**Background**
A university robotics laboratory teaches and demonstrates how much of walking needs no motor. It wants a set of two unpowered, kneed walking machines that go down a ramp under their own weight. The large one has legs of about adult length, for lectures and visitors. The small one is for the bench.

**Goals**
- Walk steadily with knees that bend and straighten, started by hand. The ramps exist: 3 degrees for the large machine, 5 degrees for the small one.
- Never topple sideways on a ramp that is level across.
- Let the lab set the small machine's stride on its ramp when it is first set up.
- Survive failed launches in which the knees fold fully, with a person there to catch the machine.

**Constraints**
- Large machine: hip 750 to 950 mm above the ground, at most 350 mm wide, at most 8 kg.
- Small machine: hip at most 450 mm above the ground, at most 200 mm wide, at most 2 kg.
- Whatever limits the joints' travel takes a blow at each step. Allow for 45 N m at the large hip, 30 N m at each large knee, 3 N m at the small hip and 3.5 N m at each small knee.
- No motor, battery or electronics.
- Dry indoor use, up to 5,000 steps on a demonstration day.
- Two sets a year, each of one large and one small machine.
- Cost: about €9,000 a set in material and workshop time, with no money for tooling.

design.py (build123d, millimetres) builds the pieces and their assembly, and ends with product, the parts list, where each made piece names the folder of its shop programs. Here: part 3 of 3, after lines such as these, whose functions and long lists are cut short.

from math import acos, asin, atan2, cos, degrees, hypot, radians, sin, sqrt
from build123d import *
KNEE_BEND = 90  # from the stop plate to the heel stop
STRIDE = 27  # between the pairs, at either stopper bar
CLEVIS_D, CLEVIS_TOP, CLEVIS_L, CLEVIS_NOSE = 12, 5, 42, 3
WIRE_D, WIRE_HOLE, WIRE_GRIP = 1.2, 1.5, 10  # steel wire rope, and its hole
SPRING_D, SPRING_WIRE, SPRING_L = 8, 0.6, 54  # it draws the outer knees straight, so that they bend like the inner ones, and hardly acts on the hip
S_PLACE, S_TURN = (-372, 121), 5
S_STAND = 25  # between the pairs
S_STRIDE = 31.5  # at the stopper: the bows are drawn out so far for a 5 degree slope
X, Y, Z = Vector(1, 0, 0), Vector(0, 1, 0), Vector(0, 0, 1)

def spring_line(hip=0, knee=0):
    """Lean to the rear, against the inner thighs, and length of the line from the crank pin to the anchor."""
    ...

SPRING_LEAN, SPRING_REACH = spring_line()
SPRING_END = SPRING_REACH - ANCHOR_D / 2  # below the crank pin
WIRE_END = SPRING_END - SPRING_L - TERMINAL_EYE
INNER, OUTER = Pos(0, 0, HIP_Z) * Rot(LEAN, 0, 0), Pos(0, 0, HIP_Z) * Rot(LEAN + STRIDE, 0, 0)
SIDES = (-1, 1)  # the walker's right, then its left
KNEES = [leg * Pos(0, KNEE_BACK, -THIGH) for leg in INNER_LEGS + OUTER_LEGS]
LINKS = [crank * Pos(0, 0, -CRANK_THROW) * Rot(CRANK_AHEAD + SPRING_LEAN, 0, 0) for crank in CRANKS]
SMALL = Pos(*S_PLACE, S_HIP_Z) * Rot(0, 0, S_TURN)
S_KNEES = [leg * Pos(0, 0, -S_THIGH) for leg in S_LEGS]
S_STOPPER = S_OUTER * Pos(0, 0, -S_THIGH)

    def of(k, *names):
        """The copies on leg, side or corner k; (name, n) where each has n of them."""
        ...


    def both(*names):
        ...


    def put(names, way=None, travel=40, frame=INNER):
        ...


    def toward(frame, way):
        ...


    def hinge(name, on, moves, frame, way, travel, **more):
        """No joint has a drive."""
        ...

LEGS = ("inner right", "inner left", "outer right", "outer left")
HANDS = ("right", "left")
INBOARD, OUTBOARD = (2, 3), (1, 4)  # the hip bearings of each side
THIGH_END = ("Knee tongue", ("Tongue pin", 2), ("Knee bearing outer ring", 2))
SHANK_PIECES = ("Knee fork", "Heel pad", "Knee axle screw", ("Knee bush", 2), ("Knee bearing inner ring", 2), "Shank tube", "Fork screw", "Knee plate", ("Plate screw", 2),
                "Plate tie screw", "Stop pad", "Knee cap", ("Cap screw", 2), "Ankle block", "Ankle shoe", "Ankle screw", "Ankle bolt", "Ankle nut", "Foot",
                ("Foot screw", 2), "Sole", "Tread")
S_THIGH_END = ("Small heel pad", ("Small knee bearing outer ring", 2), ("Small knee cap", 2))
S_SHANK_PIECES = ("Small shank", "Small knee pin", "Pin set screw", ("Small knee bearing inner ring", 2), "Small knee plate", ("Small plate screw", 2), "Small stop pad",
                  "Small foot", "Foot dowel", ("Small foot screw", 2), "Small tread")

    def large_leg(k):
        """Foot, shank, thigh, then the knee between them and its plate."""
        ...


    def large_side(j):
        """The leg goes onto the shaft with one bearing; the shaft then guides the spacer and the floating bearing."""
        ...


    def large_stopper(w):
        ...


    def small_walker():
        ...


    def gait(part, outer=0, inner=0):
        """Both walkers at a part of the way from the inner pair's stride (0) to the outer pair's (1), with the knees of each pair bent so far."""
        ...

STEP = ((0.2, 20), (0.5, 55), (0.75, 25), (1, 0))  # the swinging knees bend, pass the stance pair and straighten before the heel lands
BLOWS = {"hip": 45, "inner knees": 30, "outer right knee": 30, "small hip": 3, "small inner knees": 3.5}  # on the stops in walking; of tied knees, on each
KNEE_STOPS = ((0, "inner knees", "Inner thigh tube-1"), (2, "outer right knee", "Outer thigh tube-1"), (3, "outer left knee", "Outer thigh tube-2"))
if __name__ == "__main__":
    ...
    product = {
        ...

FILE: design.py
        "bodies": {
            "inner thighs": ["Hip shaft-1"],
            # terminal and spring hang on the wire, and follow the outer thigh only within a few degrees
            "outer thighs": [*both("Outer hip boss", "Outer thigh tube", ("Outer thigh screw", 2), ("Hip bearing outer ring", 2), ("Stopper collar", 2), ("Collar screw", 2),
                                   ("Stopper strut", 2), ("Strut screw", 8), ("Bar end", 2), ("Bar pin", 2), "Stopper bar", "Bar sleeve", "Wire terminal", "Hip spring"),
                             *of(2, *THIGH_END), *of(3, *THIGH_END)],
            "inner shanks": [*both(*SHANK_PIECES, "Crossbar screw"), "Crossbar-1"],
            **{f"{LEGS[k]} shank": of(k, *SHANK_PIECES) + of(k - 2, "Spring anchor", "Anchor screw") for k in (2, 3)},
            **{f"{HANDS[j]} spring link": of(j, "Spring clevis", "Clevis pin", "Wire set screw") for j in range(2)},
            "small inner thighs": ["Small hip spool-1", *both("Small inner thigh", "Spool set screw", "Small hip bearing outer ring", *S_THIGH_END)],
            "small outer thighs": ["Small hip shaft-1", *both("Small outer thigh", "Clamp screw", "Small hip collar", "Collar set screw", "Small hip bearing inner ring"),
                                   *of(2, *S_THIGH_END), *of(3, *S_THIGH_END)],
            "small inner shanks": [*both(*S_SHANK_PIECES, "Small crossbar screw"), "Small crossbar-1"],
            "small outer shanks": [*of(2, *S_SHANK_PIECES), *of(3, *S_SHANK_PIECES), *both("Bow sleeve", "Bow strap", "Strap screw"), "Front bow-1", "Rear bow-1"],
        },
        # besides these, each screw in a tapped hole has medium threadlocker, since every step shakes it
        "joins": [
            *[[f"Hip bearing outer ring-{INBOARD[j]}", f"Outer hip boss-{j + 1}", "press"] for j in range(2)],
            *[[name, f"Knee tongue-{k + 1}", "press"] for k in range(4) for name in of(k, ("Knee bearing outer ring", 2), ("Tongue pin", 2))],
            *[[f"{a}-{n}", f"{b}-{n}", "glue"] for n in range(1, 5) for a, b in (
                ("Stop pad", "Knee plate"), ("Heel pad", "Knee fork"), ("Ankle block", "Shank tube"), ("Sole", "Foot"), ("Tread", "Sole"), ("Tread", "Foot"),
                ("Small stop pad", "Small knee plate"), ("Small tread", "Small foot"))],
            *[[end, f"Stopper bar-{w + 1}", "glue"] for w in range(2) for end in of(w, ("Bar end", 2), "Bar sleeve")],
            *[[f"Clevis pin-{n}", f"Spring clevis-{n}", "press"] for n in (1, 2)],
            *[[f"Small hip bearing outer ring-{n}", f"Small inner thigh-{n}", "press"] for n in (1, 2)],
            *[[boss, shaft, "clamp"] for piece, shaft in (("Inner hip boss", "Hip shaft-1"), ("Small outer thigh", "Small hip shaft-1")) for boss in both(piece)],
            *[[f"{a}-{n}", f"{b}-{n}", "press"] for n in range(1, 5) for a, b in (("Bar pin", "Bar end"), ("Foot dowel", "Small foot"))],
            *[[name, thigh, how] for k, thigh in enumerate(both("Small inner thigh") + both("Small outer thigh"))
              for piece, n, how in (("Small knee bearing outer ring", 2, "press"), ("Small knee cap", 2, "glue"), ("Small heel pad", 1, "glue")) for name in of(k, (piece, n))],
            *[[bow, sleeve, "solder"] for bow in ("Front bow-1", "Rear bow-1") for sleeve in both("Bow sleeve")],
        ],
        "joints": [
            hinge("hip", "inner thighs", "outer thighs", INNER, -X, [0, 2 * STRIDE]),
            hinge("inner knees", "inner thighs", "inner shanks", KNEES[0], X, [0, KNEE_BEND]),
            *[hinge(f"{LEGS[k]} knee", "outer thighs", f"{LEGS[k]} shank", KNEES[k], X, [0, KNEE_BEND]) for k in (2, 3)],
            *[{"name": f"{HANDS[j]} clevis", "type": "hinge", "on": "inner thighs", "moves": f"{HANDS[j]} spring link", "at": list(LINKS[j].position), "axis": [1, 0, 0]}
              for j in range(2)],
            # no joint: the small walker is a machine of its own, which only stands beside the large one
            {"name": "small walker", "type": "slide", "on": "inner thighs", "moves": "small inner thighs", "at": [*S_PLACE, 0], "axis": [0, 0, 1], "range": [0, 50], "loose": True},
            hinge("small hip", "small inner thighs", "small outer thighs", SMALL, -X, [S_STAND - S_STRIDE, S_STAND + S_STRIDE]),
            hinge("small inner knees", "small inner thighs", "small inner shanks", S_KNEES[0], X, [0, KNEE_BEND]),
            hinge("small outer knees", "small outer thighs", "small outer shanks", S_STOPPER, X, [0, KNEE_BEND],
                  after={"small hip": 7, "small inner knees": 68}),  # for the whole 90 degrees, the loop must pass the inner shanks
        ],
        # the foam pads give 2 to 3 degrees past straight when a knee strikes
        "stops": [
            {"joint": "hip", "at": 0, "between": ["Bar sleeve-1", "Inner thigh tube-1"]},
            {"joint": "hip", "at": 2 * STRIDE, "between": ["Bar sleeve-2", "Inner thigh tube-1"]},
            *[{"joint": joint, "at": 0, "between": [f"Stop pad-{k + 1}", tube]} for k, joint, tube in KNEE_STOPS],
            *[{"joint": joint, "at": KNEE_BEND, "between": of(k, "Knee tongue", "Heel pad")} for k, joint, tube in KNEE_STOPS],
            {"joint": "small hip", "at": S_STAND - S_STRIDE, "between": ["Front bow-1", "Small shank-1"]},
            {"joint": "small hip", "at": S_STAND + S_STRIDE, "between": ["Rear bow-1", "Small shank-1"]},
            *[{"joint": joint, "at": at, "between": pair}
              for k, joint, thigh in ((0, "small inner knees", "Small inner thigh-1"), (2, "small outer knees", "Small outer thigh-1"))
              for at, pair in ((0, [f"Small stop pad-{k + 1}", thigh]), (KNEE_BEND, of(k, "Small shank", "Small heel pad")))],
        ],
        # each clevis swings freely into line with its wire, nearly but not quite at this ratio; the spring takes up the 5 mm by which the way changes
        "couples": [{"follows": f"{HANDS[j]} clevis", "drive": "hip", "ratio": (spring_line(2 * STRIDE)[0] - SPRING_LEAN) / (2 * STRIDE), "cable": True}
                    for j in range(2)],
        # the walkers have no supply, motor, sensor or board: these are the two wire ropes from the cranks to the springs
        "cables": [{"d": WIRE_D, "finish": "stainless steel", "through": [
            [body, list((LINKS[j] * Pos(0, 0, z)).position), list(toward(LINKS[j], -Z))]
            for body, z in ((f"{HANDS[j]} spring link", -CLEVIS_L + WIRE_GRIP - 1), ("outer thighs", -WIRE_END + 2))]} for j in range(2)],
        # the upper hook hangs in the terminal, which the wire holds up
        "springs": [{"copy": f"Hip spring-{j + 1}", "from": [f"{LEGS[j + 2]} shank", list((LINKS[j] * Pos(0, 0, -SPRING_END)).position)],
                     "to": ["outer thighs", list((LINKS[j] * Pos(0, 0, SPRING_L - SPRING_END)).position)]} for j in range(2)],
        "order": [
            put(["Hip shaft-1"]), put(both("Hip key"), -Z, 20),
            *[step for j, s in enumerate(SIDES) for step in (large_leg(j), put([f"@{LEGS[j]} leg"], s * X, 160))],
            *large_side(0), *large_side(1), *large_stopper(0), *large_stopper(1),
            put(["Crossbar-1"], Y, 60), *[put(of(j, "Crossbar screw"), s * X, 50) for j, s in enumerate(SIDES)],
            {"group": "small walker", "steps": small_walker()}, put(["@small walker"], -X, 200),
        ],
        "show": [*[{"move": gait(part, outer=knee), "seconds": 0.4, "steady": True} for part, knee in STEP],
                 *[{"move": gait(1 - part, inner=knee), "seconds": 0.4, "steady": True} for part, knee in STEP]] * 2,
        "balances": True,
        "spec": {"grams": 1500 + 6000, "loads": [{"joint": joint, "newton_metres": blow} for joint, blow in BLOWS.items()]},
    }
